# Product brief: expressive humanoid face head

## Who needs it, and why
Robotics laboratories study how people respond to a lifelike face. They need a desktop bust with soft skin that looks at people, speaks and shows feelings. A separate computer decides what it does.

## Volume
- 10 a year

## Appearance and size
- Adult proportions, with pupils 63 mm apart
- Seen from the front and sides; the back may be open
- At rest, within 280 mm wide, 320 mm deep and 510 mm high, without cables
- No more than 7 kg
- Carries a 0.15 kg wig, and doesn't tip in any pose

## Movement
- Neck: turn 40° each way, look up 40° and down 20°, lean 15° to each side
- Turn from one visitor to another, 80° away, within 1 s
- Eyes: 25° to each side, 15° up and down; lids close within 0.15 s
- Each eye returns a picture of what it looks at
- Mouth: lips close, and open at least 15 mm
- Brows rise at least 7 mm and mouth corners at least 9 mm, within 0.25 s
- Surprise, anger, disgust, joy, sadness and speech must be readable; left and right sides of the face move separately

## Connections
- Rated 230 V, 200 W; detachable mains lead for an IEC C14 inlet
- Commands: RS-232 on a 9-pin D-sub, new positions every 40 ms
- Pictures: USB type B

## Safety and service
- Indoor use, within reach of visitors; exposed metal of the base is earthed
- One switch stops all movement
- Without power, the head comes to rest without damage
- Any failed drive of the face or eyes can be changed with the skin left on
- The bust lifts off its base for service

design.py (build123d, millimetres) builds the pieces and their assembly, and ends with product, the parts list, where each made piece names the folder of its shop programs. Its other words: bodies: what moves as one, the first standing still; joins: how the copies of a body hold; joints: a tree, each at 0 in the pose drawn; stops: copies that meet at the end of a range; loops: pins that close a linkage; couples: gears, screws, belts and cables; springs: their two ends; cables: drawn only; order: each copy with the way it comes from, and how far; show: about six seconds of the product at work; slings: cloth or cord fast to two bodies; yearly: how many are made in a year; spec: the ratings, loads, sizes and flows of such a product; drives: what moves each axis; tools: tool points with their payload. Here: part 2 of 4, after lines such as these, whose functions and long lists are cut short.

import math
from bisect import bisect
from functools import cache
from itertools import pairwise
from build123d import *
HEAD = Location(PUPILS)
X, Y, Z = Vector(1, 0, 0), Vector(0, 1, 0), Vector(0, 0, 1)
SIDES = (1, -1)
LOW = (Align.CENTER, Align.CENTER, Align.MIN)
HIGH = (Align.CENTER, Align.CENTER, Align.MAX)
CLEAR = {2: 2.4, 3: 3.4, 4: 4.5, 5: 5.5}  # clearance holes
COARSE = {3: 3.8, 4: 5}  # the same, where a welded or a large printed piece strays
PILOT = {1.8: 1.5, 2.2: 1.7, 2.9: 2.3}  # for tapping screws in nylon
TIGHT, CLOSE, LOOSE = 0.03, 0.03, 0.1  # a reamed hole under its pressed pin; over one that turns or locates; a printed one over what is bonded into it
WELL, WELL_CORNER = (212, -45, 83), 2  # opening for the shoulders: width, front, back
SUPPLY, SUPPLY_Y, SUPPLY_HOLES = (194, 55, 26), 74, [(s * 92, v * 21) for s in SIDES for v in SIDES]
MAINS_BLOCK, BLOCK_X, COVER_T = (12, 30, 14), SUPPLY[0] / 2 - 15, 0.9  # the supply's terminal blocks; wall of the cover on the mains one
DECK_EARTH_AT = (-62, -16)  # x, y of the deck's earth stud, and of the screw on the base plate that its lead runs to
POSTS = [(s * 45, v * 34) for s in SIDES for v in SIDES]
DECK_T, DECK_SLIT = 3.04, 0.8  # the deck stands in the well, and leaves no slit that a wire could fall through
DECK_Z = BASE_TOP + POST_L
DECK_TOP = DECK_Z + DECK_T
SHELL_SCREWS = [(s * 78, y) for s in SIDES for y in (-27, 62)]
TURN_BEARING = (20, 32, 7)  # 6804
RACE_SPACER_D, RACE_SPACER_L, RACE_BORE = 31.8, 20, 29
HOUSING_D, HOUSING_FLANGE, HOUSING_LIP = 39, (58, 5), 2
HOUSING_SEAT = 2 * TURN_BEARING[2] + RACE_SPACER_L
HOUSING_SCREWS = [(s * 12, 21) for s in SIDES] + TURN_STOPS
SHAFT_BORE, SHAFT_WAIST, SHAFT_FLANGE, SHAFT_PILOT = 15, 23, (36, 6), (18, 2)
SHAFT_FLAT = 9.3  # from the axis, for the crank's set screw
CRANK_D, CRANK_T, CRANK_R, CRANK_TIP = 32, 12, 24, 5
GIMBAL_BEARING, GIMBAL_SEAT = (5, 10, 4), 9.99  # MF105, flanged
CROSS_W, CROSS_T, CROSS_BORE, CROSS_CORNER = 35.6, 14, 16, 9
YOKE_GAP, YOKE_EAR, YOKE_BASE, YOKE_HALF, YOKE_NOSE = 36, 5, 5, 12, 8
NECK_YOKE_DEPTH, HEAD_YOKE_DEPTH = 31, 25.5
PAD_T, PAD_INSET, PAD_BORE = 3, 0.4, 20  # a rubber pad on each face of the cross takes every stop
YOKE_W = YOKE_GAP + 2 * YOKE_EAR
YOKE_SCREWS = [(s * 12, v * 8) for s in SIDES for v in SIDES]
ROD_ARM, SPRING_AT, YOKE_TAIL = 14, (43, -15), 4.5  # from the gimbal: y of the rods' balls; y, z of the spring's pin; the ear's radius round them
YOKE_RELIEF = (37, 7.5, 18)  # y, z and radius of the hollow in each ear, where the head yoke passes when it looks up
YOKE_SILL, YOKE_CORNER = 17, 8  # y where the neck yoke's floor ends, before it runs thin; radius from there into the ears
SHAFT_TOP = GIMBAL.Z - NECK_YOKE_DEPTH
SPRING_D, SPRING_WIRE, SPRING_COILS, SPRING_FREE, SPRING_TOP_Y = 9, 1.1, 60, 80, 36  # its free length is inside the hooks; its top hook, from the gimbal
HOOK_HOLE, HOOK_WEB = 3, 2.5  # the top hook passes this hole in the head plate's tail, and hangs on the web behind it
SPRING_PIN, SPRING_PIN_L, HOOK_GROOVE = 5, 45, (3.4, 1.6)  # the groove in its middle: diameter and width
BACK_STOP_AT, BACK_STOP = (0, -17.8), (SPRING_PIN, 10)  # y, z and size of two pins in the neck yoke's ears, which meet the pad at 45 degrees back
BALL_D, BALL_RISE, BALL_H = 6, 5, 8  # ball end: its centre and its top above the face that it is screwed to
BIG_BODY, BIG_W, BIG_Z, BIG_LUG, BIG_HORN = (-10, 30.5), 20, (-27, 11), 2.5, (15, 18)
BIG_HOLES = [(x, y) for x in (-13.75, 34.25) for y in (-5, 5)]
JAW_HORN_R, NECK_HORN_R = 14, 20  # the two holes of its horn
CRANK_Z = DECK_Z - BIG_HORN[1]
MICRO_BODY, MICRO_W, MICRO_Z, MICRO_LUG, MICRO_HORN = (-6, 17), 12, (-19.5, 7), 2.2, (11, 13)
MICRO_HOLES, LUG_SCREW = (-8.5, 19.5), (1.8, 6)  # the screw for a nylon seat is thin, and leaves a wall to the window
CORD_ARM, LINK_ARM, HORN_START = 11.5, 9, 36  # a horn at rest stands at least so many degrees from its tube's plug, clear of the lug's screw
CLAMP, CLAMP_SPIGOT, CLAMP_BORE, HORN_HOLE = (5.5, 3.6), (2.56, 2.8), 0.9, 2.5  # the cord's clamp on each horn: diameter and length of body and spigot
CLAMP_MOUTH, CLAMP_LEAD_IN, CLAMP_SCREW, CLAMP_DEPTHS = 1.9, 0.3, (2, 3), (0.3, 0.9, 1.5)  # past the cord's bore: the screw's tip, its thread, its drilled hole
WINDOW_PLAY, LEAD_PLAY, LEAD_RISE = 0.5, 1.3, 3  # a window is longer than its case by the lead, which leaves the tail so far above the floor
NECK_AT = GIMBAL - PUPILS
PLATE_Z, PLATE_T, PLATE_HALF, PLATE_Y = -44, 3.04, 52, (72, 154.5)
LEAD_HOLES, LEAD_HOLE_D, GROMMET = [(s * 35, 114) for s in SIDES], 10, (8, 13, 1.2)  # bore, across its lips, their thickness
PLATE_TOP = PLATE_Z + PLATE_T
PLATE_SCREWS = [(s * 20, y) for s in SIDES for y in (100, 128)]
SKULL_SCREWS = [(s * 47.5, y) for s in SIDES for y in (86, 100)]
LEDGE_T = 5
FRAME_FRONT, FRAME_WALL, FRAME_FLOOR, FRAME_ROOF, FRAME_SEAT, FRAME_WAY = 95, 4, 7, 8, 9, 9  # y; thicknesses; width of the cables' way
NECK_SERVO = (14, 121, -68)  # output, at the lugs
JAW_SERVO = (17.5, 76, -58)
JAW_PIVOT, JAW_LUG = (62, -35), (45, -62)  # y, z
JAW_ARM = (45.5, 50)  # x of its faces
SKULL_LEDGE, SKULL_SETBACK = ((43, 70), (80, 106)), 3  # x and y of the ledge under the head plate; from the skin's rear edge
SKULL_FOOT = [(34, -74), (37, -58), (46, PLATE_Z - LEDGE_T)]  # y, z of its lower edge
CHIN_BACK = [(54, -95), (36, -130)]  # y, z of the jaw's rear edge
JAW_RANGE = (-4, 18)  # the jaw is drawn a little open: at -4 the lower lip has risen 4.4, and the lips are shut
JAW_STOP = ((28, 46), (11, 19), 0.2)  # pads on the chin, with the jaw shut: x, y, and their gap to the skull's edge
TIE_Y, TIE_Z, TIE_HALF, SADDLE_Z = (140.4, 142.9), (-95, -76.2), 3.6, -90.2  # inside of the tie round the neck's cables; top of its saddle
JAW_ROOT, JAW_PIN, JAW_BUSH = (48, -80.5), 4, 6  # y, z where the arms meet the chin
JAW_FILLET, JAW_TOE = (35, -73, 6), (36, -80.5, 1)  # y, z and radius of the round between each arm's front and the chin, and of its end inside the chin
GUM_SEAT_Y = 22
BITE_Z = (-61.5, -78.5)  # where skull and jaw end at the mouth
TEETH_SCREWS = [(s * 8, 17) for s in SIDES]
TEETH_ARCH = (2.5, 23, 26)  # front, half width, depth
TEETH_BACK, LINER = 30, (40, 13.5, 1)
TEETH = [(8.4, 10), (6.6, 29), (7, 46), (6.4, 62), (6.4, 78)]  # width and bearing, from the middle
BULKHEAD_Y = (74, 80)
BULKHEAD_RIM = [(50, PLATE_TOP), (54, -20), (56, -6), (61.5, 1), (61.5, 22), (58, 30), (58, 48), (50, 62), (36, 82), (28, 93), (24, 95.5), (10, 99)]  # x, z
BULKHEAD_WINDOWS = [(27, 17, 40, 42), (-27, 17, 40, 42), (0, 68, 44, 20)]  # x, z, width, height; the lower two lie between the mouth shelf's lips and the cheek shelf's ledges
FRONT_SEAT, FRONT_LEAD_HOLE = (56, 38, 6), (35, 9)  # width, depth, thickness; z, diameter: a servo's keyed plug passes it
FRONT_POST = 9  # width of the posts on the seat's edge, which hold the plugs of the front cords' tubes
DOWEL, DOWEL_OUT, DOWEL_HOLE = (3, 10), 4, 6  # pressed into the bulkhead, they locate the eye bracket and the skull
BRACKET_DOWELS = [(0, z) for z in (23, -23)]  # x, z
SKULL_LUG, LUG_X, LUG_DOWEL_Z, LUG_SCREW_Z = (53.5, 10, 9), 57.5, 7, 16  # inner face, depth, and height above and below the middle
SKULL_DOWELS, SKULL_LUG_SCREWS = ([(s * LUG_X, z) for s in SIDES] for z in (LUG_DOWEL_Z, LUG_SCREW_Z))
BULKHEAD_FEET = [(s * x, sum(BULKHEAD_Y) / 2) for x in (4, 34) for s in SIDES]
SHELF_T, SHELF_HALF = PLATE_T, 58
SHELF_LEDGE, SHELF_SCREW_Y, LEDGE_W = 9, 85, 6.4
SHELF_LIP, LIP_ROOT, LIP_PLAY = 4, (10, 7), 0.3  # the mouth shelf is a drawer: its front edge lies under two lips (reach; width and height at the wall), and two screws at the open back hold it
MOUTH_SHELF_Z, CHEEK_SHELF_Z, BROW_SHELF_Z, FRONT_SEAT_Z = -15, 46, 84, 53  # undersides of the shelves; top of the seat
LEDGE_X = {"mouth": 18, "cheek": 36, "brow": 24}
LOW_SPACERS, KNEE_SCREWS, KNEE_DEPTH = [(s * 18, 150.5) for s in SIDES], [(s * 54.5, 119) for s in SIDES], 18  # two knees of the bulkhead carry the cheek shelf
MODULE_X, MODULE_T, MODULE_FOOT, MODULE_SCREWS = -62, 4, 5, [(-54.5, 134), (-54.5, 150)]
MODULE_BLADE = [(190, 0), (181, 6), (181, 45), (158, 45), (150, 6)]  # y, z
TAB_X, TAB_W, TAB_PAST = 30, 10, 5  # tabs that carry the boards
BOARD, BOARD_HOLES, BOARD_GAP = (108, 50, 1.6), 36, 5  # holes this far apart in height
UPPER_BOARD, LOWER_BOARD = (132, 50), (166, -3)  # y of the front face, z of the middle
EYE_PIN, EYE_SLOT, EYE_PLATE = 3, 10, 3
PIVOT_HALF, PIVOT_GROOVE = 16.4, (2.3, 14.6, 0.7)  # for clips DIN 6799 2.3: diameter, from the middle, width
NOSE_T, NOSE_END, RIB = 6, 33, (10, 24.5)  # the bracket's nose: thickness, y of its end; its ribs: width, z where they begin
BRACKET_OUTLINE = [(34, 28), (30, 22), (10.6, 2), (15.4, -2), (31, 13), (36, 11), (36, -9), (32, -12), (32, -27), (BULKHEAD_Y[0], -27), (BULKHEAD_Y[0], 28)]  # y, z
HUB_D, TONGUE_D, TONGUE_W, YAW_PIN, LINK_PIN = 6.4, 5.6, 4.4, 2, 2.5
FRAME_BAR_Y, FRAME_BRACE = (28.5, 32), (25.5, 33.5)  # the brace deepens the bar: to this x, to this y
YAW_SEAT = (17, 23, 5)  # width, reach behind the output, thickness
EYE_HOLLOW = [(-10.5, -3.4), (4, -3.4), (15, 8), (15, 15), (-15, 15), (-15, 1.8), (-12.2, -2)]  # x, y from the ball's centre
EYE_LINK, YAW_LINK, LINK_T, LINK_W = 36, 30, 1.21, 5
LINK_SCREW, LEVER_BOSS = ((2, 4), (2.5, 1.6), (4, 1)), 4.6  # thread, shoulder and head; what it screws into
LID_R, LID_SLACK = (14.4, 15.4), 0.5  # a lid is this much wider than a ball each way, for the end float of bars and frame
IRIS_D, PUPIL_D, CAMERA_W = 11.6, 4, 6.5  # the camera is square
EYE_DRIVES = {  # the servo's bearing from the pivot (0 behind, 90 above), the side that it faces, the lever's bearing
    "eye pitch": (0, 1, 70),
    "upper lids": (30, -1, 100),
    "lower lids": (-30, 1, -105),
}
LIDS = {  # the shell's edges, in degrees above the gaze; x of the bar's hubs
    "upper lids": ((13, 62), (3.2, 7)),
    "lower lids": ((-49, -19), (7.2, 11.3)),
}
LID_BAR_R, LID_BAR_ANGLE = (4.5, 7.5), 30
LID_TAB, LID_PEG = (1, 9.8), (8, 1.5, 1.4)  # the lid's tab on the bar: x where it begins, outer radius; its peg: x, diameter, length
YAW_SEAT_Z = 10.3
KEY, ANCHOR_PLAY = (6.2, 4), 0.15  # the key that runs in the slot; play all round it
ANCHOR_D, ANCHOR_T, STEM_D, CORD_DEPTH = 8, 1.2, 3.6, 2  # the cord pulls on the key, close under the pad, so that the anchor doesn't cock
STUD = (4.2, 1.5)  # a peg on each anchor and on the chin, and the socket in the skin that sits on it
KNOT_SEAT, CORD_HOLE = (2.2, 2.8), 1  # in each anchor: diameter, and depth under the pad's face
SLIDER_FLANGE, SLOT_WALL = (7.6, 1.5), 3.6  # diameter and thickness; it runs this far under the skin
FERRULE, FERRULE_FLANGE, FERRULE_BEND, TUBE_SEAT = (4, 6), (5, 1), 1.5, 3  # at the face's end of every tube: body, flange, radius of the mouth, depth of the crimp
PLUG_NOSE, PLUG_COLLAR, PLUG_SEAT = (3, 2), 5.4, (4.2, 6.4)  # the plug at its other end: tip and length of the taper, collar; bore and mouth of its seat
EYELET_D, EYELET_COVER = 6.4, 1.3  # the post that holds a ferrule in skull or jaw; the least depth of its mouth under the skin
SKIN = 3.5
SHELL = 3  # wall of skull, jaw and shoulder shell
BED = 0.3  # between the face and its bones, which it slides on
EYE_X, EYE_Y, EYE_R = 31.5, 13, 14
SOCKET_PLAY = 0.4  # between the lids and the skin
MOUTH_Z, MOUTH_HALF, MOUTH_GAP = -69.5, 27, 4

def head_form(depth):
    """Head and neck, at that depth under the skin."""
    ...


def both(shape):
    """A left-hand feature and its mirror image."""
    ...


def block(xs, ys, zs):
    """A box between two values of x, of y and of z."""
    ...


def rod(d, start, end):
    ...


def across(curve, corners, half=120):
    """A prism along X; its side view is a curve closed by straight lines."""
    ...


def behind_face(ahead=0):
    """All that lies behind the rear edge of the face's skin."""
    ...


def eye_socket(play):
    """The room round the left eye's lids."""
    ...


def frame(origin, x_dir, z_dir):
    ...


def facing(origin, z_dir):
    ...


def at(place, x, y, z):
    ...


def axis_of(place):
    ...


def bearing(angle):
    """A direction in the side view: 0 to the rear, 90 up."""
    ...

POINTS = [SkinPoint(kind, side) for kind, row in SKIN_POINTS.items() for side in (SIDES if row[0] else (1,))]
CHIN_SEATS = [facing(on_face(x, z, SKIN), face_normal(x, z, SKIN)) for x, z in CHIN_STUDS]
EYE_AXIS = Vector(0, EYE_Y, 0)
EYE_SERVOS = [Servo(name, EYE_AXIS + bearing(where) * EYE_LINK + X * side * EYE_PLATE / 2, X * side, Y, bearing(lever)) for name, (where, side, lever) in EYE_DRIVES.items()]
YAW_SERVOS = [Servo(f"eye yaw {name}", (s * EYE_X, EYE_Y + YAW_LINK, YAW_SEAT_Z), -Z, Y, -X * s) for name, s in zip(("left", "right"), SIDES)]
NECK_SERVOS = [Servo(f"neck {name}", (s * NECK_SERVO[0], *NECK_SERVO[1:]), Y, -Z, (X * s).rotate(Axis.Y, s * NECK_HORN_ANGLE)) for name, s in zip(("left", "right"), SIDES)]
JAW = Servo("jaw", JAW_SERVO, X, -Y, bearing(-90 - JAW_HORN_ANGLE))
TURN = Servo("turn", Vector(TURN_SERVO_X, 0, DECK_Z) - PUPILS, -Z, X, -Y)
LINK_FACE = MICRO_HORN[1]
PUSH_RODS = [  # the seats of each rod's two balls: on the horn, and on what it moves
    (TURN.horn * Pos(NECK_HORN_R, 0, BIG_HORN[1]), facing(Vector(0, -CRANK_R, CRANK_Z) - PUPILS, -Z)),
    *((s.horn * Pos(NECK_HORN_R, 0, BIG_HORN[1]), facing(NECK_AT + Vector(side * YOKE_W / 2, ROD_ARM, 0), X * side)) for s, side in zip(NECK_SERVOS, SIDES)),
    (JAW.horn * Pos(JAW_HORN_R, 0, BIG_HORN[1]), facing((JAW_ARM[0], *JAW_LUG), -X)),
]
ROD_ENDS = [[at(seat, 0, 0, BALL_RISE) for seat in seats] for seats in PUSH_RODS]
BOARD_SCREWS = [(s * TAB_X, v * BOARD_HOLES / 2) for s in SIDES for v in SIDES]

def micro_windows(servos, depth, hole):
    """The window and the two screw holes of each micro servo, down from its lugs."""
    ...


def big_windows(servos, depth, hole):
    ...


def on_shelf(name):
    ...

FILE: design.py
def make_deck():
    """Carries the neck and the shoulders, and closes the plinth's opening. It has an earth stud of its own"""
    servo = [cut.moved(Pos(0, 0, -DECK_Z) * HEAD) for cut in big_windows([TURN], 10, 3)]
    with BuildPart() as deck:
        with BuildSketch():
            with Locations((0, (WELL[1] + WELL[2]) / 2)):
                RectangleRounded(WELL[0] - 2 * DECK_SLIT, WELL[2] - WELL[1] - 2 * DECK_SLIT, WELL_CORNER - DECK_SLIT)
            for spots, d in (([(0, 0)], RACE_BORE), (POSTS, CLEAR[5]), (HOUSING_SCREWS + [DECK_EARTH_AT], CLEAR[4]), (SHELL_SCREWS, 3)):
                with Locations(spots):
                    Circle(d / 2, mode=Mode.SUBTRACT)
        extrude(amount=DECK_T)
        add(servo, mode=Mode.SUBTRACT)
    return deck.part


# ---------------------------------------------------------------- Neck
def turned(profile):
    """A piece turned about Z from its half section (radius, z)."""
    with BuildPart() as piece:
        with BuildSketch(Plane.XZ):
            with BuildLine():
                Polyline(profile, close=True)
            make_face()
        revolve(axis=Axis.Z)
    return piece.part


def make_bearing_housing():
    """Both turn bearings go in from below, against the lip; the deck closes the bore."""
    top, seat = HOUSING_SEAT + HOUSING_LIP, TURN_BEARING[1] / 2
    rim, flange = HOUSING_FLANGE[0] / 2, HOUSING_FLANGE[1]
    body = turned([(seat + 0.5, 0), (rim - 0.5, 0), (rim, 0.5), (rim, flange), (HOUSING_D / 2, flange), (HOUSING_D / 2, top - 0.5), (HOUSING_D / 2 - 0.5, top), (RACE_BORE / 2, top), (RACE_BORE / 2, HOUSING_SEAT), (seat, HOUSING_SEAT), (seat, 0.5)])
    with BuildPart() as housing:
        add(body)
        with Locations(HOUSING_SCREWS):
            Cylinder(2, flange, align=LOW, mode=Mode.SUBTRACT)
    return housing.part


def make_race_spacer():
    with BuildPart() as spacer:
        Cylinder(RACE_SPACER_D / 2, RACE_SPACER_L, align=LOW)
        Hole(RACE_BORE / 2)
    return spacer.part


def make_neck_shaft():
    """Hollow, for the cables. Origin at its foot."""
    top, shoulder = SHAFT_TOP - CRANK_Z, DECK_TOP + HOUSING_SEAT - CRANK_Z
    r, waist, rim, pilot, bore = TURN_BEARING[0] / 2, SHAFT_WAIST / 2, SHAFT_FLANGE[0] / 2, SHAFT_PILOT[0] / 2 - 0.03, SHAFT_BORE / 2
    under, tip = top - SHAFT_FLANGE[1], top + SHAFT_PILOT[1]
    body = turned([(bore, 0), (r - 0.5, 0), (r, 0.5), (r, shoulder), (waist, shoulder), (waist, under), (rim, under), (rim, top), (pilot, top), (pilot, tip - 0.3), (pilot - 0.3, tip), (bore, tip)])
    with BuildPart() as shaft:
        add(body)
        with Locations([(x, y, under) for x, y in YOKE_SCREWS]):
            Cylinder(1.5, SHAFT_FLANGE[1], align=LOW, mode=Mode.SUBTRACT)
        add(block((-10, 10), (SHAFT_FLAT, 12), (2, CRANK_T - 2)), mode=Mode.SUBTRACT)
    return shaft.part


def hull(circles):
    """The corners of a belt round circles (x, y, r) given counter-clockwise: where it meets each, and where it leaves."""
    ends = []
    for (x, y, r), (u, v, q) in zip(circles, circles[1:] + circles[:1]):
        out = math.atan2(v - y, u - x) - math.acos((r - q) / math.hypot(u - x, v - y))
        ends.append(((x + r * math.cos(out), y + r * math.sin(out)), (u + q * math.cos(out), v + q * math.sin(out))))
    return [(ends[k - 1][1], ends[k][0]) for k in range(len(circles))]


def rounded(circles):
    """A face with straight sides between circles; one of negative radius makes a hollow."""
    with BuildSketch() as face:
        Polygon([point for pair in hull(circles) for point in pair], align=None)
        for x, y, r in circles:
            with Locations((x, y)):
                Circle(abs(r), mode=Mode.ADD if r > 0 else Mode.SUBTRACT)
    return face.sketch


CRANK_OUTLINE = [(0, 0, CRANK_D / 2), (0, -CRANK_R, CRANK_TIP)]
yoke_foot = lambda depth: [(s * (YOKE_HALF - 1), 1 - depth, 1) for s in (-1, 1)]
NECK_YOKE_OUTLINE = [*yoke_foot(NECK_YOKE_DEPTH), (*SPRING_AT, YOKE_TAIL + 0.5), (*YOKE_RELIEF[:2], -YOKE_RELIEF[2]), (ROD_ARM, 0, YOKE_TAIL), (0, 0, YOKE_NOSE)]
HEAD_YOKE_OUTLINE = [*yoke_foot(HEAD_YOKE_DEPTH), (0, 0, YOKE_NOSE)]


def make_turn_crank():
    """Its neck bears on the lower bearing's inner ring, and so holds the shaft down."""
    outline = rounded(CRANK_OUTLINE)
    with BuildPart() as crank:
        extrude(outline, amount=CRANK_T)
        Cylinder(SHAFT_WAIST / 2, DECK_TOP - CRANK_Z, align=LOW)
        Hole(TURN_BEARING[0] / 2 + 0.015)
        with Locations((0, -CRANK_R)):
            Hole(1.5)
        add(rod(4, (0, 0, CRANK_T / 2), (0, CRANK_D, CRANK_T / 2)), mode=Mode.SUBTRACT)
    return crank.part


def yoke(circles, depth):
    """A fork about X with its base below; both bearing seats are reamed in line."""
    outline, floor = Plane.YZ * rounded(circles), YOKE_BASE - depth
    with BuildPart() as fork:
        extrude(outline, amount=YOKE_W / 2, both=True)
        add(block((-YOKE_GAP / 2, YOKE_GAP / 2), (-50, 50), (floor, 20)), mode=Mode.SUBTRACT)
        Cylinder(GIMBAL_SEAT / 2, YOKE_W, rotation=(0, 90, 0), mode=Mode.SUBTRACT)
        with Locations((0, 0, floor)):
            Hole(SHAFT_PILOT[0] / 2, YOKE_BASE)
            with Locations(YOKE_SCREWS):
                Hole(CLEAR[3] / 2, YOKE_BASE)
    return fork.part


def make_neck_yoke():
    """Its ears run back to the push rods' balls and the spring's pin."""
    fork = yoke(NECK_YOKE_OUTLINE, NECK_YOKE_DEPTH)
    with BuildPart() as piece:
        add(fork)
        with BuildSketch(Plane.XY.offset(-NECK_YOKE_DEPTH)):
            with Locations((0, YOKE_SILL)):
                RectangleRounded(YOKE_GAP, YOKE_GAP, YOKE_CORNER, align=(Align.CENTER, Align.MIN))
        extrude(amount=YOKE_BASE, mode=Mode.SUBTRACT)
        for spot, d in (((ROD_ARM, 0), 3), (SPRING_AT, SPRING_PIN - TIGHT), (BACK_STOP_AT, BACK_STOP[0] - TIGHT)):
            with Locations((0, *spot)):
                Cylinder(d / 2, YOKE_W, rotation=(0, 90, 0), mode=Mode.SUBTRACT)
    return piece.part


def make_head_yoke():
    return yoke(HEAD_YOKE_OUTLINE, HEAD_YOKE_DEPTH)


def make_gimbal_cross():
    with BuildPart() as cross:
        with BuildSketch():
            RectangleRounded(CROSS_W, CROSS_W, CROSS_CORNER)
            Circle(CROSS_BORE / 2, mode=Mode.SUBTRACT)
        extrude(amount=CROSS_T / 2, both=True)
        with PolarLocations(0, 2, angular_range=180):
            Cylinder(2, CROSS_W, rotation=(0, 90, 0), mode=Mode.SUBTRACT)
    return cross.part


@cache
def make_stop_pad():
    """Bonded to a face of the cross: the limp head comes to rest on it when the servos are cut."""
    with BuildPart() as pad:
        with BuildSketch():
            RectangleRounded(CROSS_W - 2 * PAD_INSET, CROSS_W - 2 * PAD_INSET, CROSS_CORNER - PAD_INSET)
            Circle(PAD_BORE / 2, mode=Mode.SUBTRACT)
        extrude(amount=PAD_T)
    return pad.part


def make_spring_pin():
    """Pressed into both ears; its groove keeps the spring's hook in the middle when the head tilts."""
    (floor, width), r, end = HOOK_GROOVE, SPRING_PIN / 2, SPRING_PIN_L / 2
    half = [(floor / 2, width / 2), (r, width / 2), (r, end - 0.5), (r - 0.5, end), (0, end)]
    return turned([(radius, -z) for radius, z in half[::-1]] + half)


HEAD_YOKE = Pos(NECK_AT) * Rot(0, 0, 90) * Rot(180, 0, 0)
FRAME_FOOT = NECK_AT.Z + HEAD_YOKE_DEPTH
FRAME_INSERTS = [at(HEAD_YOKE, x, y, -HEAD_YOKE_DEPTH) for x, y in YOKE_SCREWS]


def make_neck_frame():
    """The box between gimbal and head plate that holds the two neck servos, with an arm for the jaw's."""
    inner, lugs = NECK_SERVO[0] + BIG_W / 2, NECK_SERVO[1]
    half, room = inner + FRAME_WALL, (FRAME_FOOT + FRAME_FLOOR, PLATE_Z - FRAME_ROOF)
    arm_x, arm_z = JAW_SERVO[0] - FRAME_ROOF, (JAW_SERVO[2] - BIG_W / 2 - FRAME_WALL, PLATE_Z)
    with BuildPart() as box:
        add(block((-half, half), (FRAME_FRONT, lugs), (FRAME_FOOT, PLATE_Z)))
        fillet(box.edges().filter_by(Axis.X).group_by(Axis.Z)[0].sort_by(Axis.Y)[0], 2 * FRAME_FLOOR)
        add(block((-inner, inner), (FRAME_FRONT, lugs - FRAME_SEAT), room), mode=Mode.SUBTRACT)
        add(block((-YOKE_HALF - 2, YOKE_HALF + 2), (lugs, NECK_AT.Y + 17), (FRAME_FOOT, room[0])))  # foot, on the yoke
        add(block((-3, 3), (TIE_Y[0] - 2.5, TIE_Y[1] + 2.5), (room[0] - 2, SADDLE_Z)))  # saddle for the cable tie
        add(block((-3, 3), (TIE_Y[0] - 0.3, TIE_Y[1] + 0.3), (TIE_Z[0] - 1.6, TIE_Z[0])), mode=Mode.SUBTRACT)
        add(block((-inner - 1, inner + 1), (lugs, PLATE_SCREWS[1][1] + 5), (PLATE_Z - 6.5, PLATE_Z)))  # roof, under the plate
        add(block((arm_x, JAW_SERVO[0]), (JAW_SERVO[1] - BIG_HOLES[-1][0] - 4.75, FRAME_FRONT), arm_z))
        add(block((arm_x, half), (FRAME_FRONT, FRAME_FRONT + 5), arm_z))
        add(block((arm_x, half), (JAW_SERVO[1], FRAME_FRONT), (arm_z[0], arm_z[0] + FRAME_WALL - WINDOW_PLAY / 2)))  # web, from the arm's lower rail to the side wall
        add(big_windows([*NECK_SERVOS, JAW], FRAME_SEAT, PILOT[2.9]), mode=Mode.SUBTRACT)
        add(block((-FRAME_WAY / 2, FRAME_WAY / 2), (lugs - FRAME_SEAT, lugs), room), mode=Mode.SUBTRACT)
        with Locations((0, NECK_AT.Y, FRAME_FOOT)):
            Cylinder(SHAFT_PILOT[0] / 2 - 0.2, SHAFT_PILOT[1], align=HIGH)
            Cylinder(SHAFT_BORE / 2, 18, mode=Mode.SUBTRACT)
        with Locations(FRAME_INSERTS):
            Cylinder(2, 7, align=LOW, mode=Mode.SUBTRACT)
        with Locations([(x, y, PLATE_Z) for x, y in PLATE_SCREWS]):
            Cylinder(2.5, 6.5, align=HIGH, mode=Mode.SUBTRACT)
    return box.part


def make_balance_spring():
    """It hooks under the groove of the yoke's pin and over the head plate's tail; coils and hooks are drawn as one tube from seat to seat"""
    with BuildPart() as spring:
        Cylinder(SPRING_D / 2, SPRING_L, align=LOW)
        Hole(SPRING_D / 2 - SPRING_WIRE)
    return spring.part


SPRING_TOP = Vector(0, NECK_AT.Y + SPRING_TOP_Y, PLATE_TOP)
SPRING_WAY = (SPRING_TOP - NECK_AT - Vector(0, *SPRING_AT)).normalized()
SPRING_FOOT = NECK_AT + Vector(0, *SPRING_AT) - SPRING_WAY * HOOK_GROOVE[0] / 2
SPRING_L = (SPRING_TOP - SPRING_FOOT).length


# ---------------------------------------------------------------- The head's chassis
def tab_sizes(z, t, board, hole):
    """A tab that is bent from a plate at z to a board's hole: y where the bend starts, 1 if it points up, the z of its tip."""
    hole_z = board[1] + hole * BOARD_HOLES / 2
    up = 1 if hole_z > z else -1
    return board[0] - BOARD_GAP - 2 * t, up, hole_z + up * TAB_PAST


def board_tabs(z, t, board, hole):
    """Two tabs on a plate's rear edge, bent to a radius of one thickness."""
    bend, up, tip = tab_sizes(z, t, board, hole)
    start, far = bend - 2, z + t / 2 - up * t / 2
    with BuildPart() as tabs:
        for side in SIDES:
            with BuildSketch(Plane.YZ.offset(side * TAB_X)):
                with BuildLine():
                    FilletPolyline((start, far), (bend + 2 * t, far), (bend + 2 * t, tip), radius=2 * t)
                    FilletPolyline((start, far + up * t), (bend + t, far + up * t), (bend + t, tip), radius=t)
                    Line((start, far), (start, far + up * t))
                    Line((bend + t, tip), (bend + 2 * t, tip))
                make_face()
            extrude(amount=TAB_W / 2, both=True)
        with Locations([(s * TAB_X, bend + 1.5 * t, tip - up * TAB_PAST) for s in SIDES]):
            Cylinder(1.5, t, rotation=(90, 0, 0), mode=Mode.SUBTRACT)
    return tabs.part


SHELVES = {  # underside, thickness, the left half of the outline, its board and which of the board's holes
    "plate": (PLATE_Z, PLATE_T, [(PLATE_HALF, PLATE_Y[0]), (PLATE_HALF, 124), (38, PLATE_Y[1]), (4, PLATE_Y[1]), (4, SPRING_TOP.Y + HOOK_WEB / 2)], LOWER_BOARD, -1),
    "mouth": (MOUTH_SHELF_Z, SHELF_T, [(SHELF_HALF - 3, BULKHEAD_Y[1] + 0.5), (SHELF_HALF, 112), (SHELF_HALF, PLATE_Y[1])], LOWER_BOARD, 1),
    "cheek": (CHEEK_SHELF_Z, SHELF_T, [(SHELF_HALF - 3, BULKHEAD_Y[1] + 0.5), (SHELF_HALF + 1.5, 112), (SHELF_HALF + 1.5, 124), (41, 124), (38, 120.5)], UPPER_BOARD, -1),
    "brow": (BROW_SHELF_Z, SHELF_T, [(34, BULKHEAD_Y[1] + 0.5), (42, 88), (42, 120.5)], UPPER_BOARD, 1),
}


def shelf_screws(name):
    """Where the cheek and the brow shelf are screwed to the bulkhead."""
    return [(s * LEDGE_X[name], SHELF_SCREW_Y) for s in SIDES] + KNEE_SCREWS * (name == "cheek")


def shelf_holes(name):
    """The plain and tapped holes of a plate: (x, y, diameter, tapped)."""
    if name == "plate":
        groups = [(PLATE_SCREWS, CLEAR[4], False), (BULKHEAD_FEET, CLEAR[3], False), (LEAD_HOLES, LEAD_HOLE_D, False), (SKULL_SCREWS + LOW_SPACERS, 3, True), ([(0, SPRING_TOP.Y - (HOOK_WEB + HOOK_HOLE) / 2)], HOOK_HOLE, False)]
    else:
        screws = LOW_SPACERS if name == "mouth" else shelf_screws(name)
        groups = [(screws, CLEAR[3], False), (MODULE_SCREWS * (name == "mouth"), 3, True)]
    return [(x, y, d, tapped) for spots, d, tapped in groups for x, y in spots]


def shelf(name):
    z, t, half, board, hole = SHELVES[name]
    tabs, windows = board_tabs(z, t, board, hole), micro_windows(on_shelf(name), t + 1, 2)
    with BuildPart() as plate:
        with BuildSketch(Plane.XY.offset(z)):
            Polygon(half + [(-x, y) for x, y in half[::-1]], align=None)
            for x, y, d, _ in shelf_holes(name):
                with Locations((x, y)):
                    Circle(d / 2, mode=Mode.SUBTRACT)
        extrude(amount=t)
        add(tabs)
        if windows:
            add(windows, mode=Mode.SUBTRACT)
    return plate.part


def make_head_plate():
    return shelf("plate")


def make_mouth_shelf():
    """Twelve servos hang from it, horns down. With the lower board off it draws out at the back, and the shelves above stay."""
    return shelf("mouth")


def make_cheek_shelf():
    return shelf("cheek")


def make_brow_shelf():
    return shelf("brow")


BRACKET_SCREWS = [(0, BULKHEAD_Y[1], z) for z in (9, -9)]

def make_bulkhead():
    """Carries the shelves and three servos, locates eye unit and skull on its dowels, and has a funnelled seat for the plug of every cord's tube."""
    (front, back), (knee_x, knee_y), lip_z = BULKHEAD_Y, KNEE_SCREWS[0], MOUTH_SHELF_Z + SHELF_T + LIP_PLAY
    lip = across([], [(back, lip_z), (back + SHELF_LIP - 1, lip_z), (back + SHELF_LIP, lip_z + 1), (back + SHELF_LIP, lip_z + 4), (back, lip_z + LIP_ROOT[1])], LIP_ROOT[0] / 2).moved(Pos(X * LEDGE_X["mouth"]))
    knee = across([], [(back, CHEEK_SHELF_Z), (back, CHEEK_SHELF_Z - KNEE_DEPTH), (knee_y + 3.5, CHEEK_SHELF_Z - 9), (knee_y + 3.5, CHEEK_SHELF_Z)], 3).moved(Pos(X * knee_x))
    posts = [block((g.X - FRONT_POST / 2, g.X + FRONT_POST / 2), (g.Y - FERRULE[1], g.Y), (FRONT_SEAT_Z - FRONT_SEAT[2], g.Z + FRONT_POST / 2)) for g in (p.guide for p in on_shelf("front"))]
    (bore, mouth), depth = (d / 2 for d in PLUG_SEAT), FERRULE[1]
    seat = turned([(0, 0), (bore, 0), (bore, mouth - bore - depth), (mouth, -depth), (0, -depth)])
    with BuildPart() as wall:
        with BuildSketch(Plane.XZ.offset(-back)):
            Polygon(BULKHEAD_RIM + [(-x, z) for x, z in BULKHEAD_RIM[::-1]], align=None)
            for x, z, width, high in BULKHEAD_WINDOWS:
                with Locations((x, z)):
                    RectangleRounded(width, high, 6, mode=Mode.SUBTRACT)
            with Locations((0, FRONT_LEAD_HOLE[0])):
                Circle(FRONT_LEAD_HOLE[1] / 2, mode=Mode.SUBTRACT)
        extrude(amount=back - front)
        with Locations((0, front, FRONT_SEAT_Z)):
            Box(*FRONT_SEAT, align=(Align.CENTER, Align.MAX, Align.MAX))
        add(micro_windows(on_shelf("front"), FRONT_SEAT[2] + 1, PILOT[LUG_SCREW[0]]), mode=Mode.SUBTRACT)
        add(posts)
        for name, x in LEDGE_X.items():  # a ledge under each shelf's front edge
            z = SHELVES[name][0]
            add(both(block((x - LEDGE_W / 2, x + LEDGE_W / 2), (back, back + SHELF_LEDGE), (z - 8, z))))
        add(both(lip) + both(knee))
        with Locations([(x, y, SHELVES[name][0]) for name in ("cheek", "brow") for x, y in shelf_screws(name)]):
            Cylinder(PILOT[2.9] / 2, 8, align=HIGH, mode=Mode.SUBTRACT)
        with Locations([(x, y, PLATE_TOP) for x, y in BULKHEAD_FEET]):
            Cylinder(PILOT[2.9] / 2, 8, align=LOW, mode=Mode.SUBTRACT)
        add([rod(CLEAR[3], spot, Vector(spot) - Y * 7) for spot in BRACKET_SCREWS], mode=Mode.SUBTRACT)
        for spots, d in ((SKULL_LUG_SCREWS, COARSE[3]), (BRACKET_DOWELS + SKULL_DOWELS, DOWEL[0] - TIGHT)):
            add([rod(d, (x, front, z), (x, back, z)) for x, z in spots], mode=Mode.SUBTRACT)
        add([seat.moved(facing(p.guide, Y)) for p in POINTS], mode=Mode.SUBTRACT)
    return wall.part


def make_module_bracket():
    """Stands on the mouth shelf's right edge, and carries the cameras' modules."""
    (x, front), (_, back) = MODULE_SCREWS
    foot = MOUTH_SHELF_Z + SHELF_T
    with BuildPart() as bracket:
        with BuildSketch(Plane.YZ.offset(MODULE_X)) as blade:
            Polygon((front - 4, foot), (MODULE_BLADE[0][0], foot), *MODULE_BLADE, (front - 4, foot + 7), align=None)
            fillet(blade.vertices().sort_by(Axis.Y)[3:], 3)
        extrude(amount=MODULE_T)
        add(block((MODULE_X, x + 3.2), (front - 4, back + 4), (foot, foot + MODULE_FOOT)))
        with Locations([(x, y, foot) for x, y in MODULE_SCREWS]):
            Cylinder(CLEAR[3] / 2, MODULE_FOOT, align=LOW, mode=Mode.SUBTRACT)
    return bracket.part


def bare_board():
    with BuildPart() as board:
        with BuildSketch():
            RectangleRounded(*BOARD[:2], 2)
            with Locations(BOARD_SCREWS):
                Circle(1.6, mode=Mode.SUBTRACT)
            with GridLocations(BOARD[0] - 8, BOARD[1] - 8, 2, 2):
                Circle(1.6, mode=Mode.SUBTRACT)
        extrude(amount=BOARD[2])
    return board.part


def make_servo_board():
    """The upper one, for eyes, brows and cheeks."""
    return bare_board()


def make_neck_servo_board():
    """The lower one, for neck, jaw and mouth."""
    return bare_board()


def dowel_holes(spots):
    """In what sits on the bulkhead's dowels."""
    return [rod(DOWEL[0] + CLOSE, (x, BULKHEAD_Y[0], z), (x, BULKHEAD_Y[0] - DOWEL_HOLE, z)) for x, z in spots]


# ---------------------------------------------------------------- Eyes
def make_eye_bracket():
    """A blade between the eyes: the pivot of eyes and lids at its nose, and their three servos."""
    with BuildPart() as bracket:
        with BuildSketch(Plane.YZ):
            Polygon(BRACKET_OUTLINE, align=None)
        extrude(amount=RIB[0] / 2, both=True)
        for s in SIDES:
            add(block((s * NOSE_T / 2, s * RIB[0]), (0, NOSE_END), (-RIB[1], 30)), mode=Mode.SUBTRACT)
            add(block((s * EYE_PLATE / 2, s * RIB[0]), (NOSE_END, BULKHEAD_Y[0]), (-RIB[1], RIB[1])), mode=Mode.SUBTRACT)
        add([rod(4.4, (x, 0, 0), (x, 0, -EYE_PLATE - 1.5)).moved(s.case) for s in EYE_SERVOS for x in MICRO_HOLES])  # bosses for the servos' screws
        add(rod(7, EYE_AXIS - X * 3, EYE_AXIS + X * 3))
        for x, y, z in BRACKET_SCREWS:
            add(block((-5, 5), (BULKHEAD_Y[0] - 9, BULKHEAD_Y[0]), (z - 2.7, z + 2.7)))
            add(rod(PILOT[2.9], (x, y, z), (x, BULKHEAD_Y[0] - 8, z)), mode=Mode.SUBTRACT)
        for x, z in BRACKET_DOWELS:
            add(block((-RIB[0] / 2, RIB[0] / 2), (BULKHEAD_Y[0] - DOWEL_HOLE - 2, BULKHEAD_Y[0]), (z - 3.5, z + 3.5)))
        add(dowel_holes(BRACKET_DOWELS), mode=Mode.SUBTRACT)
        add(micro_windows(EYE_SERVOS, EYE_PLATE + 1.5, PILOT[LUG_SCREW[0]]), mode=Mode.SUBTRACT)
        add(rod(EYE_PIN - TIGHT, EYE_AXIS - X * 4, EYE_AXIS + X * 4), mode=Mode.SUBTRACT)
    return bracket.part


def make_eye_pivot():
    """Carries the eye frame and both lid bars, between two clips."""
    groove, start, width = PIVOT_GROOVE
    r, end = EYE_PIN / 2, PIVOT_HALF
    half = [(r, start), (groove / 2, start), (groove / 2, start + width), (r, start + width), (r, end - 0.3), (r - 0.3, end), (0, end)]
    return turned([(radius, -z) for radius, z in half[::-1]] + half)


LEVER_X = (EYE_PLATE / 2 + LINK_FACE - 3, EYE_PLATE / 2 + LINK_FACE)


def lever_tip(name):
    """Where a link is screwed to the eye frame or a lid: the spot on the lever's face, and the way out."""
    _, side, angle = EYE_DRIVES[name]
    return EYE_AXIS + bearing(angle) * LINK_ARM + X * side * LEVER_X[1], X * side


def lever(name, root):
    """A link's lever, from root (y, z) to its tip; and the pilot hole of the link's screw."""
    tip, out = lever_tip(name)
    outline = Plane.YZ.offset(tip.X) * rounded([(*root, 1.6), (tip.Y, tip.Z, 2.4)])
    arm = Solid.extrude(outline.face(), out * (LEVER_X[0] - LEVER_X[1])) + rod(4.4, tip, tip - out * LEVER_BOSS)
    return arm, rod(PILOT[2.2], tip, tip - out * LEVER_BOSS)


def make_eye_frame():
    """Pitches about the eyes' centres. A tongue reaches into each ball, and behind it sits that eye's servo. The pivot goes in through the left tongue."""
    arm, pilot = lever("eye pitch", (EYE_Y + 2.5, 1))
    (front, back), (width, reach, thick), half = FRAME_BAR_Y, YAW_SEAT, TONGUE_W / 2
    seat_x, post, braced = (EYE_X - width / 2, EYE_X + width / 2), EYE_SLOT / 2 - 0.2, (front, FRAME_BRACE[1])
    with BuildPart() as carrier:
        add([block((0, seat_x[1]), FRAME_BAR_Y, (-half, half)), block((0, FRAME_BRACE[0]), braced, (-half, half))])
        add([block(LEVER_X, (EYE_Y, back), (-half, half)), rod(HUB_D, *(EYE_AXIS + X * x for x in LEVER_X))])  # arm and hub
        add([block((EYE_X - half, EYE_X + half), (EYE_Y, back), (-half, half)), rod(TONGUE_D, (EYE_X, EYE_Y, -post), (EYE_X, EYE_Y, post))])  # tongue
        add([block(seat_x, FRAME_BAR_Y, (0, YAW_SEAT_Z)), block(seat_x, (front, EYE_Y + YAW_LINK + reach), (YAW_SEAT_Z, YAW_SEAT_Z + thick))])  # the servo's seat
        add(rod(YAW_PIN + CLOSE, (EYE_X, EYE_Y, -EYE_SLOT), (EYE_X, EYE_Y, EYE_SLOT)), mode=Mode.SUBTRACT)
        mirror(about=Plane.YZ)
        add([arm, block((LEVER_X[1] - 5, LEVER_X[1] + 4.5), braced, (-2 * half - 0.4, 0))])
        add(block((LEVER_X[1], LEVER_X[1] + 2), braced, (-0.8, half)), mode=Mode.SUBTRACT)  # the bar dips under the link
        add([pilot, rod(EYE_PIN + CLOSE, EYE_AXIS - X * 16, EYE_AXIS + X * 40), *micro_windows(YAW_SERVOS, 6, PILOT[LUG_SCREW[0]])], mode=Mode.SUBTRACT)
    return carrier.part


def swept(face, angles):
    """A section ahead of the eyes' axis, swept about it between two angles above the gaze."""
    pivot = Axis(EYE_AXIS, -X)
    return Solid.revolve(face.rotate(pivot, angles[0]), angles[1] - angles[0], pivot)


def lid_way(name):
    """From the eyes' axis through the middle of a lid."""
    return bearing(180 - sum(LIDS[name][0]) / 2)


def bar_angles(name):
    return [sum(LIDS[name][0]) / 2 + s * LID_BAR_ANGLE / 2 for s in (-1, 1)]


def ahead_of_axis(xs, radii):
    """A rectangle between two values of x and two distances ahead of the eyes' axis."""
    return (Pos(xs[0], EYE_Y - radii[1]) * Rectangle(xs[1] - xs[0], radii[1] - radii[0], align=Align.MIN)).face()


def lid_peg(name, play=0):
    """The peg under a left lid's tab; with play, its hole in the bar."""
    x, d, length = LID_PEG
    return rod(d + play, *(EYE_AXIS + X * x + lid_way(name) * r for r in (LID_BAR_R[1] - length - 2 * play, LID_BAR_R[1] + 1)))


def lid_bar(name):
    """Carries the lids of both eyes, and turns on the eyes' pivot."""
    hubs, root = LIDS[name][1], EYE_AXIS + lid_way(name) * (LID_BAR_R[1] - 1.7)
    beam, web = (swept(ahead_of_axis(xs, radii), bar_angles(name)) for xs, radii in (((-LEVER_X[1], LEVER_X[1]), LID_BAR_R), (hubs, (2, 6))))
    arm, pilot = lever(name, (root.Y, root.Z))
    tab_room = swept(ahead_of_axis((-EYE_X, EYE_X), (LID_BAR_R[1], LID_TAB[1])), bar_angles(name))
    with BuildPart() as bar:
        add([beam, *both(web), arm.cut(tab_room)])
        add(both(rod(HUB_D, EYE_AXIS + X * hubs[0], EYE_AXIS + X * hubs[1])))
        add([pilot, rod(EYE_PIN + CLOSE, EYE_AXIS - X * 12, EYE_AXIS + X * 12), *both(lid_peg(name, LOOSE))], mode=Mode.SUBTRACT)
    return bar.part


@cache
def lid(name):
    """A shell over the left eye. Its thick root butts on the bar's end, and its tab is pegged and bonded on the bar."""
    ball_room = lambda r: Pos(EYE_X, EYE_Y) * SlotCenterToCenter(2 * LID_SLACK, 2 * r)
    outside, inside, within_wall = ball_room(LID_R[1]), ball_room(LID_R[0]), ball_room(sum(LID_R) / 2)
    section = (outside - inside) & ahead_of_axis((0, 2 * EYE_X), (LID_BAR_R[0], 20))
    root = ahead_of_axis((LID_TAB[0], EYE_X), (LID_BAR_R[0], LID_TAB[1])) - ahead_of_axis((0, LEVER_X[1] + LOOSE), (0, LID_BAR_R[1])) - within_wall
    shapes = [swept(section.face(), LIDS[name][0]), swept(root.face(), bar_angles(name)), lid_peg(name)]
    with BuildPart() as shell:
        add(shapes)
    return shell.part


def make_upper_lid_bar():
    return lid_bar("upper lids")


def make_lower_lid_bar():
    return lid_bar("lower lids")


def make_upper_lid():
    return lid("upper lids")


def make_lower_lid():
    return lid("lower lids")


IRIS_SEAT, CAMERA_SEAT = -10.5, -5  # y from the ball's centre


@cache
def make_eyeball():
    """Open behind for the frame's tongue and the link. A square pocket in front sets the camera's roll by the yaw pin; the camera is levelled on a test chart and bonded there, with its lead."""
    pocket = [s * (CAMERA_W + LOOSE) / 2 for s in SIDES]
    with BuildPart() as ball:
        Sphere(EYE_R, rotation=(0, 0, 90))
        with BuildSketch():
            Polygon(EYE_HOLLOW, align=None)
        extrude(amount=EYE_SLOT / 2, both=True, mode=Mode.SUBTRACT)
        add([rod(IRIS_D, (0, IRIS_SEAT, 0), (0, -15, 0)), block(pocket, (CAMERA_SEAT, -15), pocket), rod(2.4, (0.5, -6, 0), (8, 1.5, 0))], mode=Mode.SUBTRACT)
        Hole((YAW_PIN + LOOSE) / 2)
        with Locations((-LINK_ARM, 0)):
            Hole((LINK_PIN + LOOSE) / 2)
    return ball.part


@cache
def make_camera_bezel():
    """The iris: it holds the camera in, which looks through the pupil."""
    with BuildPart() as bezel:
        Sphere(EYE_R, rotation=(0, 0, 90))
        add(rod(IRIS_D - 0.2, (0, IRIS_SEAT, 0), (0, -15, 0)), mode=Mode.INTERSECT)
        add(rod(PUPIL_D + 0.2, (0, 0, 0), (0, -15, 0)), mode=Mode.SUBTRACT)
    return bezel.part


@cache
def link(length):
    with BuildPart() as bar:
        with BuildSketch():
            with Locations((length / 2, 0)):
                SlotCenterToCenter(length, LINK_W)
            with Locations((0, 0), (length, 0)):
                Circle((LINK_PIN + CLOSE) / 2, mode=Mode.SUBTRACT)
        extrude(amount=LINK_T)
    return bar.part


def make_eye_link():
    return link(EYE_LINK)


def make_yaw_link():
    return link(YAW_LINK)


# ---------------------------------------------------------------- Skull, jaw and what sits in them
def anchor_ways(bone):
    """For the anchors on skull or jaw: the lands and posts inside; the recesses, slots, the cords' grooves and the ferrules' holes."""
    lands, cuts, (along, aside) = [], [], (size / 2 + ANCHOR_PLAY for size in KEY)
    post = rod(EYELET_D, (0, 0, -FERRULE[1] - 0.5), (0, 0, CORD_DEPTH + 2))
    bore = stepped(0, (FERRULE[0] + LOOSE, -FERRULE[1], 6), (FERRULE_FLANGE[0] + 0.4, -FERRULE[1] - 4, -FERRULE[1])) + block((-EYELET_D, 0), (-0.7, 0.7), (-0.4, 5))
    for p in (p for p in POINTS if p.bone == bone):
        first, last = p.travel
        slot = lambda d, top, bottom: Solid.extrude(SlotCenterToCenter(last - first, d).face().moved(Pos((first + last) / 2, 0, top)), Z * (bottom - top))
        keyway = block((first - along, last + along), (-aside, aside), (-SLOT_WALL - 0.7, -0.5))
        way = keyway.fuse(slot(ANCHOR_D + 0.6, 3, -ANCHOR_T - ANCHOR_PLAY), slot(SLIDER_FLANGE[0] + 0.4, -SLOT_WALL, -SLOT_WALL - (9 if p.kind == "smile" else 4)))
        lands += [slot(ANCHOR_D + 2, 2, -SLOT_WALL - 0.3).moved(p.anchor), post.moved(p.eyelet)]
        cuts.append(way.moved(p.anchor).fuse(bore.moved(p.eyelet)))
    return lands, cuts


def make_skull():
    """The face's bone, open behind. It is dowelled and screwed to the bulkhead and screwed under the head plate, and carries the jaw's pins and the upper teeth"""
    outside, inside = head_form(SKIN + BED), head_form(SKIN + BED + SHELL)
    lands, ways = anchor_ways("head")
    ledge_z = PLATE_Z - LEDGE_T
    lands += both(block(*SKULL_LEDGE, (ledge_z - 2, PLATE_Z))) + both(rod(13, (JAW_ARM[1] + 1, *JAW_PIVOT), (70, *JAW_PIVOT)))
    lug_z = (LUG_DOWEL_Z + LUG_SCREW_Z) / 2
    lands += both(block((SKULL_LUG[0], 80), (BULKHEAD_Y[0] - SKULL_LUG[1], BULKHEAD_Y[0]), (lug_z - SKULL_LUG[2], lug_z + SKULL_LUG[2])))
    lands += [block((-26, 26), (-10, GUM_SEAT_Y), (BITE_Z[0] - 1, BITE_Z[0] + 3)), *(rod(6, (x, y, BITE_Z[0]), (x, y, BITE_Z[0] + 6)) for x, y in TEETH_SCREWS)]
    under = across([], [(-40, SKULL_FOOT[0][1]), *SKULL_FOOT, (200, ledge_z), (200, -220), (-40, -220)])
    mouth = block((-MOUTH_HALF, MOUTH_HALF), (-40, 40), (-100, BITE_Z[0]))
    sockets = [rod(23, EYE_AXIS - X * EYE_X, EYE_AXIS + X * EYE_X), *both(eye_socket(3 * SOCKET_PLAY))]
    holes = [rod(JAW_PIN - TIGHT, (-80, *JAW_PIVOT), (80, *JAW_PIVOT)), *(rod(COARSE[3], (x, y, PLATE_Z), (x, y, ledge_z - 3)) for x, y in SKULL_SCREWS)]
    holes += dowel_holes(SKULL_DOWELS) + [rod(PILOT[2.9], (x, BULKHEAD_Y[0], z), (x, BULKHEAD_Y[0] - 8, z)) for x, z in SKULL_LUG_SCREWS]
    holes += [rod(PILOT[2.2], (x, y, BITE_Z[0] - 1), (x, y, BITE_Z[0] + 7)) for x, y in TEETH_SCREWS]
    room, rear = inside.cut(*lands), behind_face(ahead=SKULL_SETBACK)
    with BuildPart() as skull:
        add(outside)
        add([under, mouth, rear], mode=Mode.SUBTRACT)
        add(room, mode=Mode.SUBTRACT)
        add(sockets + ways + holes, mode=Mode.SUBTRACT)
    return skull.part


def make_jaw():
    """The chin's bone, with an arm up to each pin; the left arm takes the push rod's ball, and two pads stop it before the teeth meet"""
    outside, inside = head_form(SKIN + BED), head_form(SKIN + BED + SHELL)
    lands, ways = anchor_ways("jaw")
    top = BITE_Z[1]
    lands += [block((-40, 40), (-10, GUM_SEAT_Y), (top - 3, top + 1)), *(rod(6, (x, y, top), (x, y, top - 5)) for x, y in TEETH_SCREWS)]
    lands += both(block((JAW_ARM[0] - 3, 70), (36, 56), (top - 9, top + 1)))
    chin = across([], [(-40, top), (CHIN_BACK[0][0], top), *CHIN_BACK, (-40, CHIN_BACK[1][1])])
    outline = rounded([(*JAW_PIVOT, 6.5), (*JAW_LUG, 5.5), (*JAW_FILLET[:2], -JAW_FILLET[2]), JAW_TOE, (*JAW_ROOT, 5.5)])
    arm = extrude(Plane.YZ.offset(JAW_ARM[0]) * outline, JAW_ARM[1] - JAW_ARM[0])
    pad = block(*JAW_STOP[:2], (top + 1.5, SKULL_FOOT[0][1] - JAW_STOP[2])).rotate(Axis((0, *JAW_PIVOT), X), -JAW_RANGE[0])
    arms = Part(both(arm.solid()) + both(pad)) & outside
    holes = [rod(JAW_BUSH - TIGHT, (-60, *JAW_PIVOT), (60, *JAW_PIVOT)), rod(4, (JAW_ARM[0] - 1, *JAW_LUG), (JAW_ARM[1] + 1, *JAW_LUG))]
    holes += [rod(PILOT[2.2], (x, y, top + 1), (x, y, top - 7)) for x, y in TEETH_SCREWS]
    room = inside.cut(*lands)
    with BuildPart() as jaw:
        add(outside)
        add(chin, mode=Mode.INTERSECT)
        add(room, mode=Mode.SUBTRACT)
        add(arms)
        add([rod(STUD[0], (0, 0, -SHELL / 2), (0, 0, STUD[1])).moved(seat) for seat in CHIN_SEATS])
        add(ways + holes, mode=Mode.SUBTRACT)
    return jaw.part


def teeth(height, size):
    """An arch of ten teeth on its gum plate, standing on z = 0."""
    front, half, depth = TEETH_ARCH
    half, front = half * size, front + (1 - size) * 24
    with BuildPart() as arch:
        with BuildSketch():
            with Locations((0, front + depth)):
                Ellipse(half, depth)
            with Locations((0, TEETH_BACK)):
                Rectangle(2 * half, depth, align=(Align.CENTER, Align.MIN), mode=Mode.SUBTRACT)
            with Locations(TEETH_SCREWS):
                Circle(CLEAR[2] / 2 + 0.1, mode=Mode.SUBTRACT)
        extrude(amount=2)
        for width, angle in TEETH:
            u, v = math.sin(math.radians(angle)), math.cos(math.radians(angle))
            thick = 2.6 + angle / 25
            with BuildPart(mode=Mode.PRIVATE) as tooth:
                Box(width * size * 0.92, thick, height - 1, align=LOW)
                fillet(tooth.edges().group_by(Axis.Z)[-1] + tooth.edges().filter_by(Axis.Z), 1.1)
            place = Pos((half - thick / 2 - 0.3) * u, front + depth - (depth - thick / 2 - 0.3) * v, 1) * Rot(0, 0, angle)
            add(both(tooth.part.moved(place)))
    return arch.part


def make_upper_teeth():
    return teeth(7.6, 1)


def make_lower_teeth():
    return teeth(4.8, 0.95)


def make_mouth_liner():
    """A dark flap behind the teeth."""
    with BuildPart() as liner:
        with BuildSketch():
            RectangleRounded(*LINER[:2], 2, align=(Align.CENTER, Align.MAX))
        extrude(amount=LINER[2])
    return liner.part


@cache
def make_skin_anchor():
    """A pad under the skin with a peg for its socket, a key that runs in the skull's slot, and a stem for the flange.
    The cord comes in through the key, and its figure-of-eight knot is drawn down into the hollow peg, against the end of that hole."""
    with BuildPart() as anchor:
        Cylinder(ANCHOR_D / 2, ANCHOR_T, align=HIGH)
        Box(*KEY, SLOT_WALL + ANCHOR_PLAY, align=HIGH)
        Cylinder(STEM_D / 2, SLOT_WALL + ANCHOR_PLAY + SLIDER_FLANGE[1], align=HIGH)
        chamfer(anchor.edges().group_by(Axis.Z)[0], 0.3)
        Cylinder(STUD[0] / 2, STUD[1], align=LOW)
        with Locations((0, 0, STUD[1])):
            Hole(KNOT_SEAT[0] / 2, STUD[1] + KNOT_SEAT[1])
        add(rod(CORD_HOLE, (0, 0, -CORD_DEPTH), (KEY[0] / 2, 0, -CORD_DEPTH)), mode=Mode.SUBTRACT)
    return anchor.part


@cache
def make_cord_clamp():
    """Pressed into a horn, with its screw toward the open back of the head. The cord comes in through the spigot and is drawn just taut by its tail;
    the screw then kinks it into the end of the cross hole. Slackened, it lets the cord run, so that a shelf or the skull draws off along the tails."""
    (r, high), (spigot, reach), bore, mouth = (CLAMP[0] / 2, CLAMP[1]), (CLAMP_SPIGOT[0] / 2, CLAMP_SPIGOT[1]), CLAMP_BORE / 2, CLAMP_MOUTH / 2
    body = turned([(bore, high), (bore, mouth - bore - reach), (mouth, -reach), (spigot - CLAMP_LEAD_IN / 2, -reach), (spigot, CLAMP_LEAD_IN - reach), (spigot, 0), (r, 0), (r, high)])
    with BuildPart() as clamp:
        add(body)
        add([rod(d, (r, 0, high / 2), (-depth, 0, high / 2)) for d, depth in zip((CLAMP_SCREW[0], 0.8 * CLAMP_SCREW[0]), CLAMP_DEPTHS[1:])], mode=Mode.SUBTRACT)
    return clamp.part


@cache
def make_slider_flange():
    """Bonded on the anchor's stem from inside, against the key, it traps the anchor in its slot."""
    outside, thick = SLIDER_FLANGE
    with BuildPart() as flange:
        Cylinder(outside / 2, thick, align=HIGH)
        Hole((STEM_D + LOOSE) / 2)
    return flange.part


# ---------------------------------------------------------------- Bought parts
SCREW_HEADS = {  # diameter and height
    ("ISO4762", 3): (5.5, 3), ("ISO4762", 4): (7, 4), ("ISO4762", 5): (8.5, 5),
    ("ISO7380", 3): (5.7, 1.65), ("ISO7380", 4): (7.6, 2.2), ("ISO7380", 5): (9.5, 2.75),
    ("ISO7045", 2): (4, 1.6), ("ISO7045", 3): (5.6, 2.4), ("TAPPING", 1.8): (3.6, 1.5), ("TAPPING", 2.2): (4.2, 1.83), ("TAPPING", 2.9): (5.5, 2.41),
}


@cache
def screw(kind, d, length):
    across_head, high = SCREW_HEADS[kind, d]
    with BuildPart() as piece:
        Cylinder(across_head / 2, high, align=LOW)
        chamfer(piece.edges().group_by(Axis.Z)[-1], high * (0.1 if kind == "ISO4762" else 0.5))
        Cylinder(d / 2, length, align=HIGH)
        chamfer(piece.edges().group_by(Axis.Z)[0], d * (0.35 if kind == "TAPPING" else 0.12))
        with BuildSketch(Plane.XY.offset(high)):
            if kind in ("ISO4762", "ISO7380"):
                RegularPolygon(d * 0.42, 6)
            else:
                Rectangle(d, d / 4)
                Rectangle(d / 4, d)
        extrude(amount=-high / 2, mode=Mode.SUBTRACT)
    return piece.part


@cache
def tube(d, bore, z0, z1):
    """Rings, inserts and plain spacers."""
    with BuildPart() as piece:
        with Locations((0, 0, z0)):
            Cylinder(d / 2, z1 - z0, align=LOW)
        Hole(bore / 2)
    return piece.part


@cache
def pin(d, length):
    """A dowel pin, ISO 2338."""
    with BuildPart() as piece:
        Cylinder(d / 2, length, align=LOW)
        chamfer(piece.edges().filter_by(GeomType.CIRCLE), d / 10)
    return piece.part


@cache
def grooved_pin(d, length):
    """ISO 8745: three grooves raise ridges along its upper half."""
    body = pin(d, length)
    with BuildPart() as piece:
        add(body)
        with Locations((0, 0, length)), PolarLocations(d / 2, 3):
            Box(0.5, 0.5, length / 2, rotation=(0, 0, 45), align=HIGH, mode=Mode.SUBTRACT)
    return piece.part


@cache
def e_clip():
    """DIN 6799 2.3, open toward +X."""
    with BuildPart() as clip:
        with BuildSketch():
            Circle(3)
            Circle(PIVOT_GROOVE[0] / 2, mode=Mode.SUBTRACT)
            Rectangle(3, 1.94, align=(Align.MIN, Align.CENTER), mode=Mode.SUBTRACT)
        extrude(amount=0.6)
    return clip.part


def cable_tie():
    with BuildPart() as tie:
        add(block((-TIE_HALF - 1, TIE_HALF + 1), TIE_Y, (TIE_Z[0] - 1, TIE_Z[1] + 1)))
        fillet(tie.edges().filter_by(Axis.Y), 1.5)
        add(block((-TIE_HALF, TIE_HALF), TIE_Y, TIE_Z), mode=Mode.SUBTRACT)
        add(block((-2, 2), TIE_Y, (TIE_Z[1], TIE_Z[1] + 3.5)))
    return tie.part


@cache
def stepped(bore, *steps):
    """A round part from (diameter, from z, to z) steps."""
    with BuildPart() as piece:
        add([rod(d, (0, 0, z0), (0, 0, z1)) for d, z0, z1 in steps])
        if bore:
            Hole(bore / 2)
    return piece.part


@cache
def hexagon(flats, bore, high, stud=0):
    """A nut; with a stud, a male-female spacer."""
    with BuildPart() as piece:
        with BuildSketch():
            RegularPolygon(flats / 2, 6, major_radius=False)
        extrude(amount=high)
        with Locations((0, 0, high)):
            Hole(bore / 2, min(10, high - 1) if stud else high)
        if stud:
            Cylinder(bore / 2, stud, align=HIGH)
    return piece.part


@cache
def shoulder_screw(thread, shoulder, head):
    """Each as (diameter, length); the shoulder stands on z = 0."""
    with BuildPart() as piece:
        Cylinder(thread[0] / 2, thread[1], align=HIGH)
        Cylinder(shoulder[0] / 2, shoulder[1], align=LOW)
        with Locations((0, 0, shoulder[1])):
            Cylinder(head[0] / 2, head[1], align=LOW)
        with BuildSketch(Plane.XY.offset(shoulder[1] + head[1])):
            RegularPolygon(thread[0] * 0.4, 6)
        extrude(amount=-head[1] * 0.7, mode=Mode.SUBTRACT)
    return piece.part


def servo_case(body, width, heights, lug, holes, hole_d, spline):
    with BuildPart() as case:
        add(block(body, (-width / 2, width / 2), heights))
        fillet(case.edges().filter_by(Axis.Z), 1)
        add(block((holes[0][0] - hole_d * 0.9, holes[-1][0] + hole_d * 0.9), (0.5 - width / 2, width / 2 - 0.5), (0, lug)))
        with Locations((0, 0, heights[1])):
            Cylinder(width * 0.46, 2.5, align=LOW)
            Cylinder(spline / 2 + 0.05, 8, mode=Mode.SUBTRACT)
        with Locations(holes):
            Hole(hole_d / 2)
    return case.part


def servo_horn(spline, foot, faces, hub, reach, tip, holes):
    """The output shaft with its horn and the horn's screw."""
    outline = Plane.XY.offset(faces[0]) * rounded([(0, 0, hub), (reach, 0, tip)])
    with BuildPart() as horn:
        extrude(outline, amount=faces[1] - faces[0])
        add([rod(spline, (0, 0, foot), (0, 0, faces[1])), rod(spline * 0.7, (0, 0, faces[1]), (0, 0, faces[1] + 0.15))])
        for x, d in holes:
            with Locations((x, 0)):
                Hole(d / 2)
    return horn.part


@cache
def micro_case():
    return servo_case(MICRO_BODY, MICRO_W, MICRO_Z, MICRO_LUG, [(x, 0) for x in MICRO_HOLES], 2.3, 4.8)


@cache
def big_case():
    return servo_case(BIG_BODY, BIG_W, BIG_Z, BIG_LUG, BIG_HOLES, 3.3, 6)


@cache
def cord_horn():
    return servo_horn(4.8, MICRO_Z[1] - 3.95, MICRO_HORN, 3, CORD_ARM, 2.5, [(CORD_ARM, HORN_HOLE)])


@cache
def link_horn():
    return servo_horn(4.8, MICRO_Z[1] - 3.95, MICRO_HORN, 3, LINK_ARM, 2.2, [(LINK_ARM, PILOT[2.2])])


@cache
def big_horn():
    return servo_horn(6, BIG_Z[1] - 3.95, BIG_HORN, 5, NECK_HORN_R, 3, [(JAW_HORN_R, 3), (NECK_HORN_R, 3)])


@cache
def rod_ball():
    """A ball with its stand-off, bored for M3."""
    with BuildPart() as ball:
        with Locations((0, 0, BALL_RISE)):
            Sphere(BALL_D / 2)
        Cylinder(1.9, BALL_H, align=LOW)
        Cylinder(2.6, 1, align=LOW)
        Hole(1.53)
    return ball.part


def rod_place(k):
    start, end = ROD_ENDS[k]
    return frame(start, axis_of(PUSH_RODS[k][0]), end - start)

@cache
def push_rod(k):
    """A threaded rod between two nylon ball sockets, along Z; on the neck's rods the sockets are a quarter turn apart."""
    length = (ROD_ENDS[k][1] - ROD_ENDS[k][0]).length
    twist = 0 if abs(axis_of(PUSH_RODS[k][0]).dot(axis_of(PUSH_RODS[k][1]))) > 0.5 else 90
    with BuildPart() as piece:
        add(rod(3, (0, 0, 4), (0, 0, length - 4)))
        with Locations(Pos(0, 0, 0), Pos(0, 0, length) * Rot(0, 0, twist) * Rot(180, 0, 0)):
            Cylinder(4.3, 2, rotation=(0, 90, 0))
            with Locations((0, 0, 4)):
                Cone(1.8, 2.5, 8, align=LOW)
            Sphere(BALL_D / 2 + 0.03, mode=Mode.SUBTRACT)
    return piece.part


def power_supply():
    length, width, high = SUPPLY
    with BuildPart() as unit:
        Box(length, width, 2, align=LOW)
        Box(length - 44, width, high, align=LOW)
        with Locations([(s * BLOCK_X, 0, 2) for s in SIDES]):  # terminal blocks: mains on the right, 5 V on the left
            Box(*MAINS_BLOCK, align=LOW)
        with Locations(SUPPLY_HOLES):
            Hole(CLEAR[3] / 2)
    return unit.part
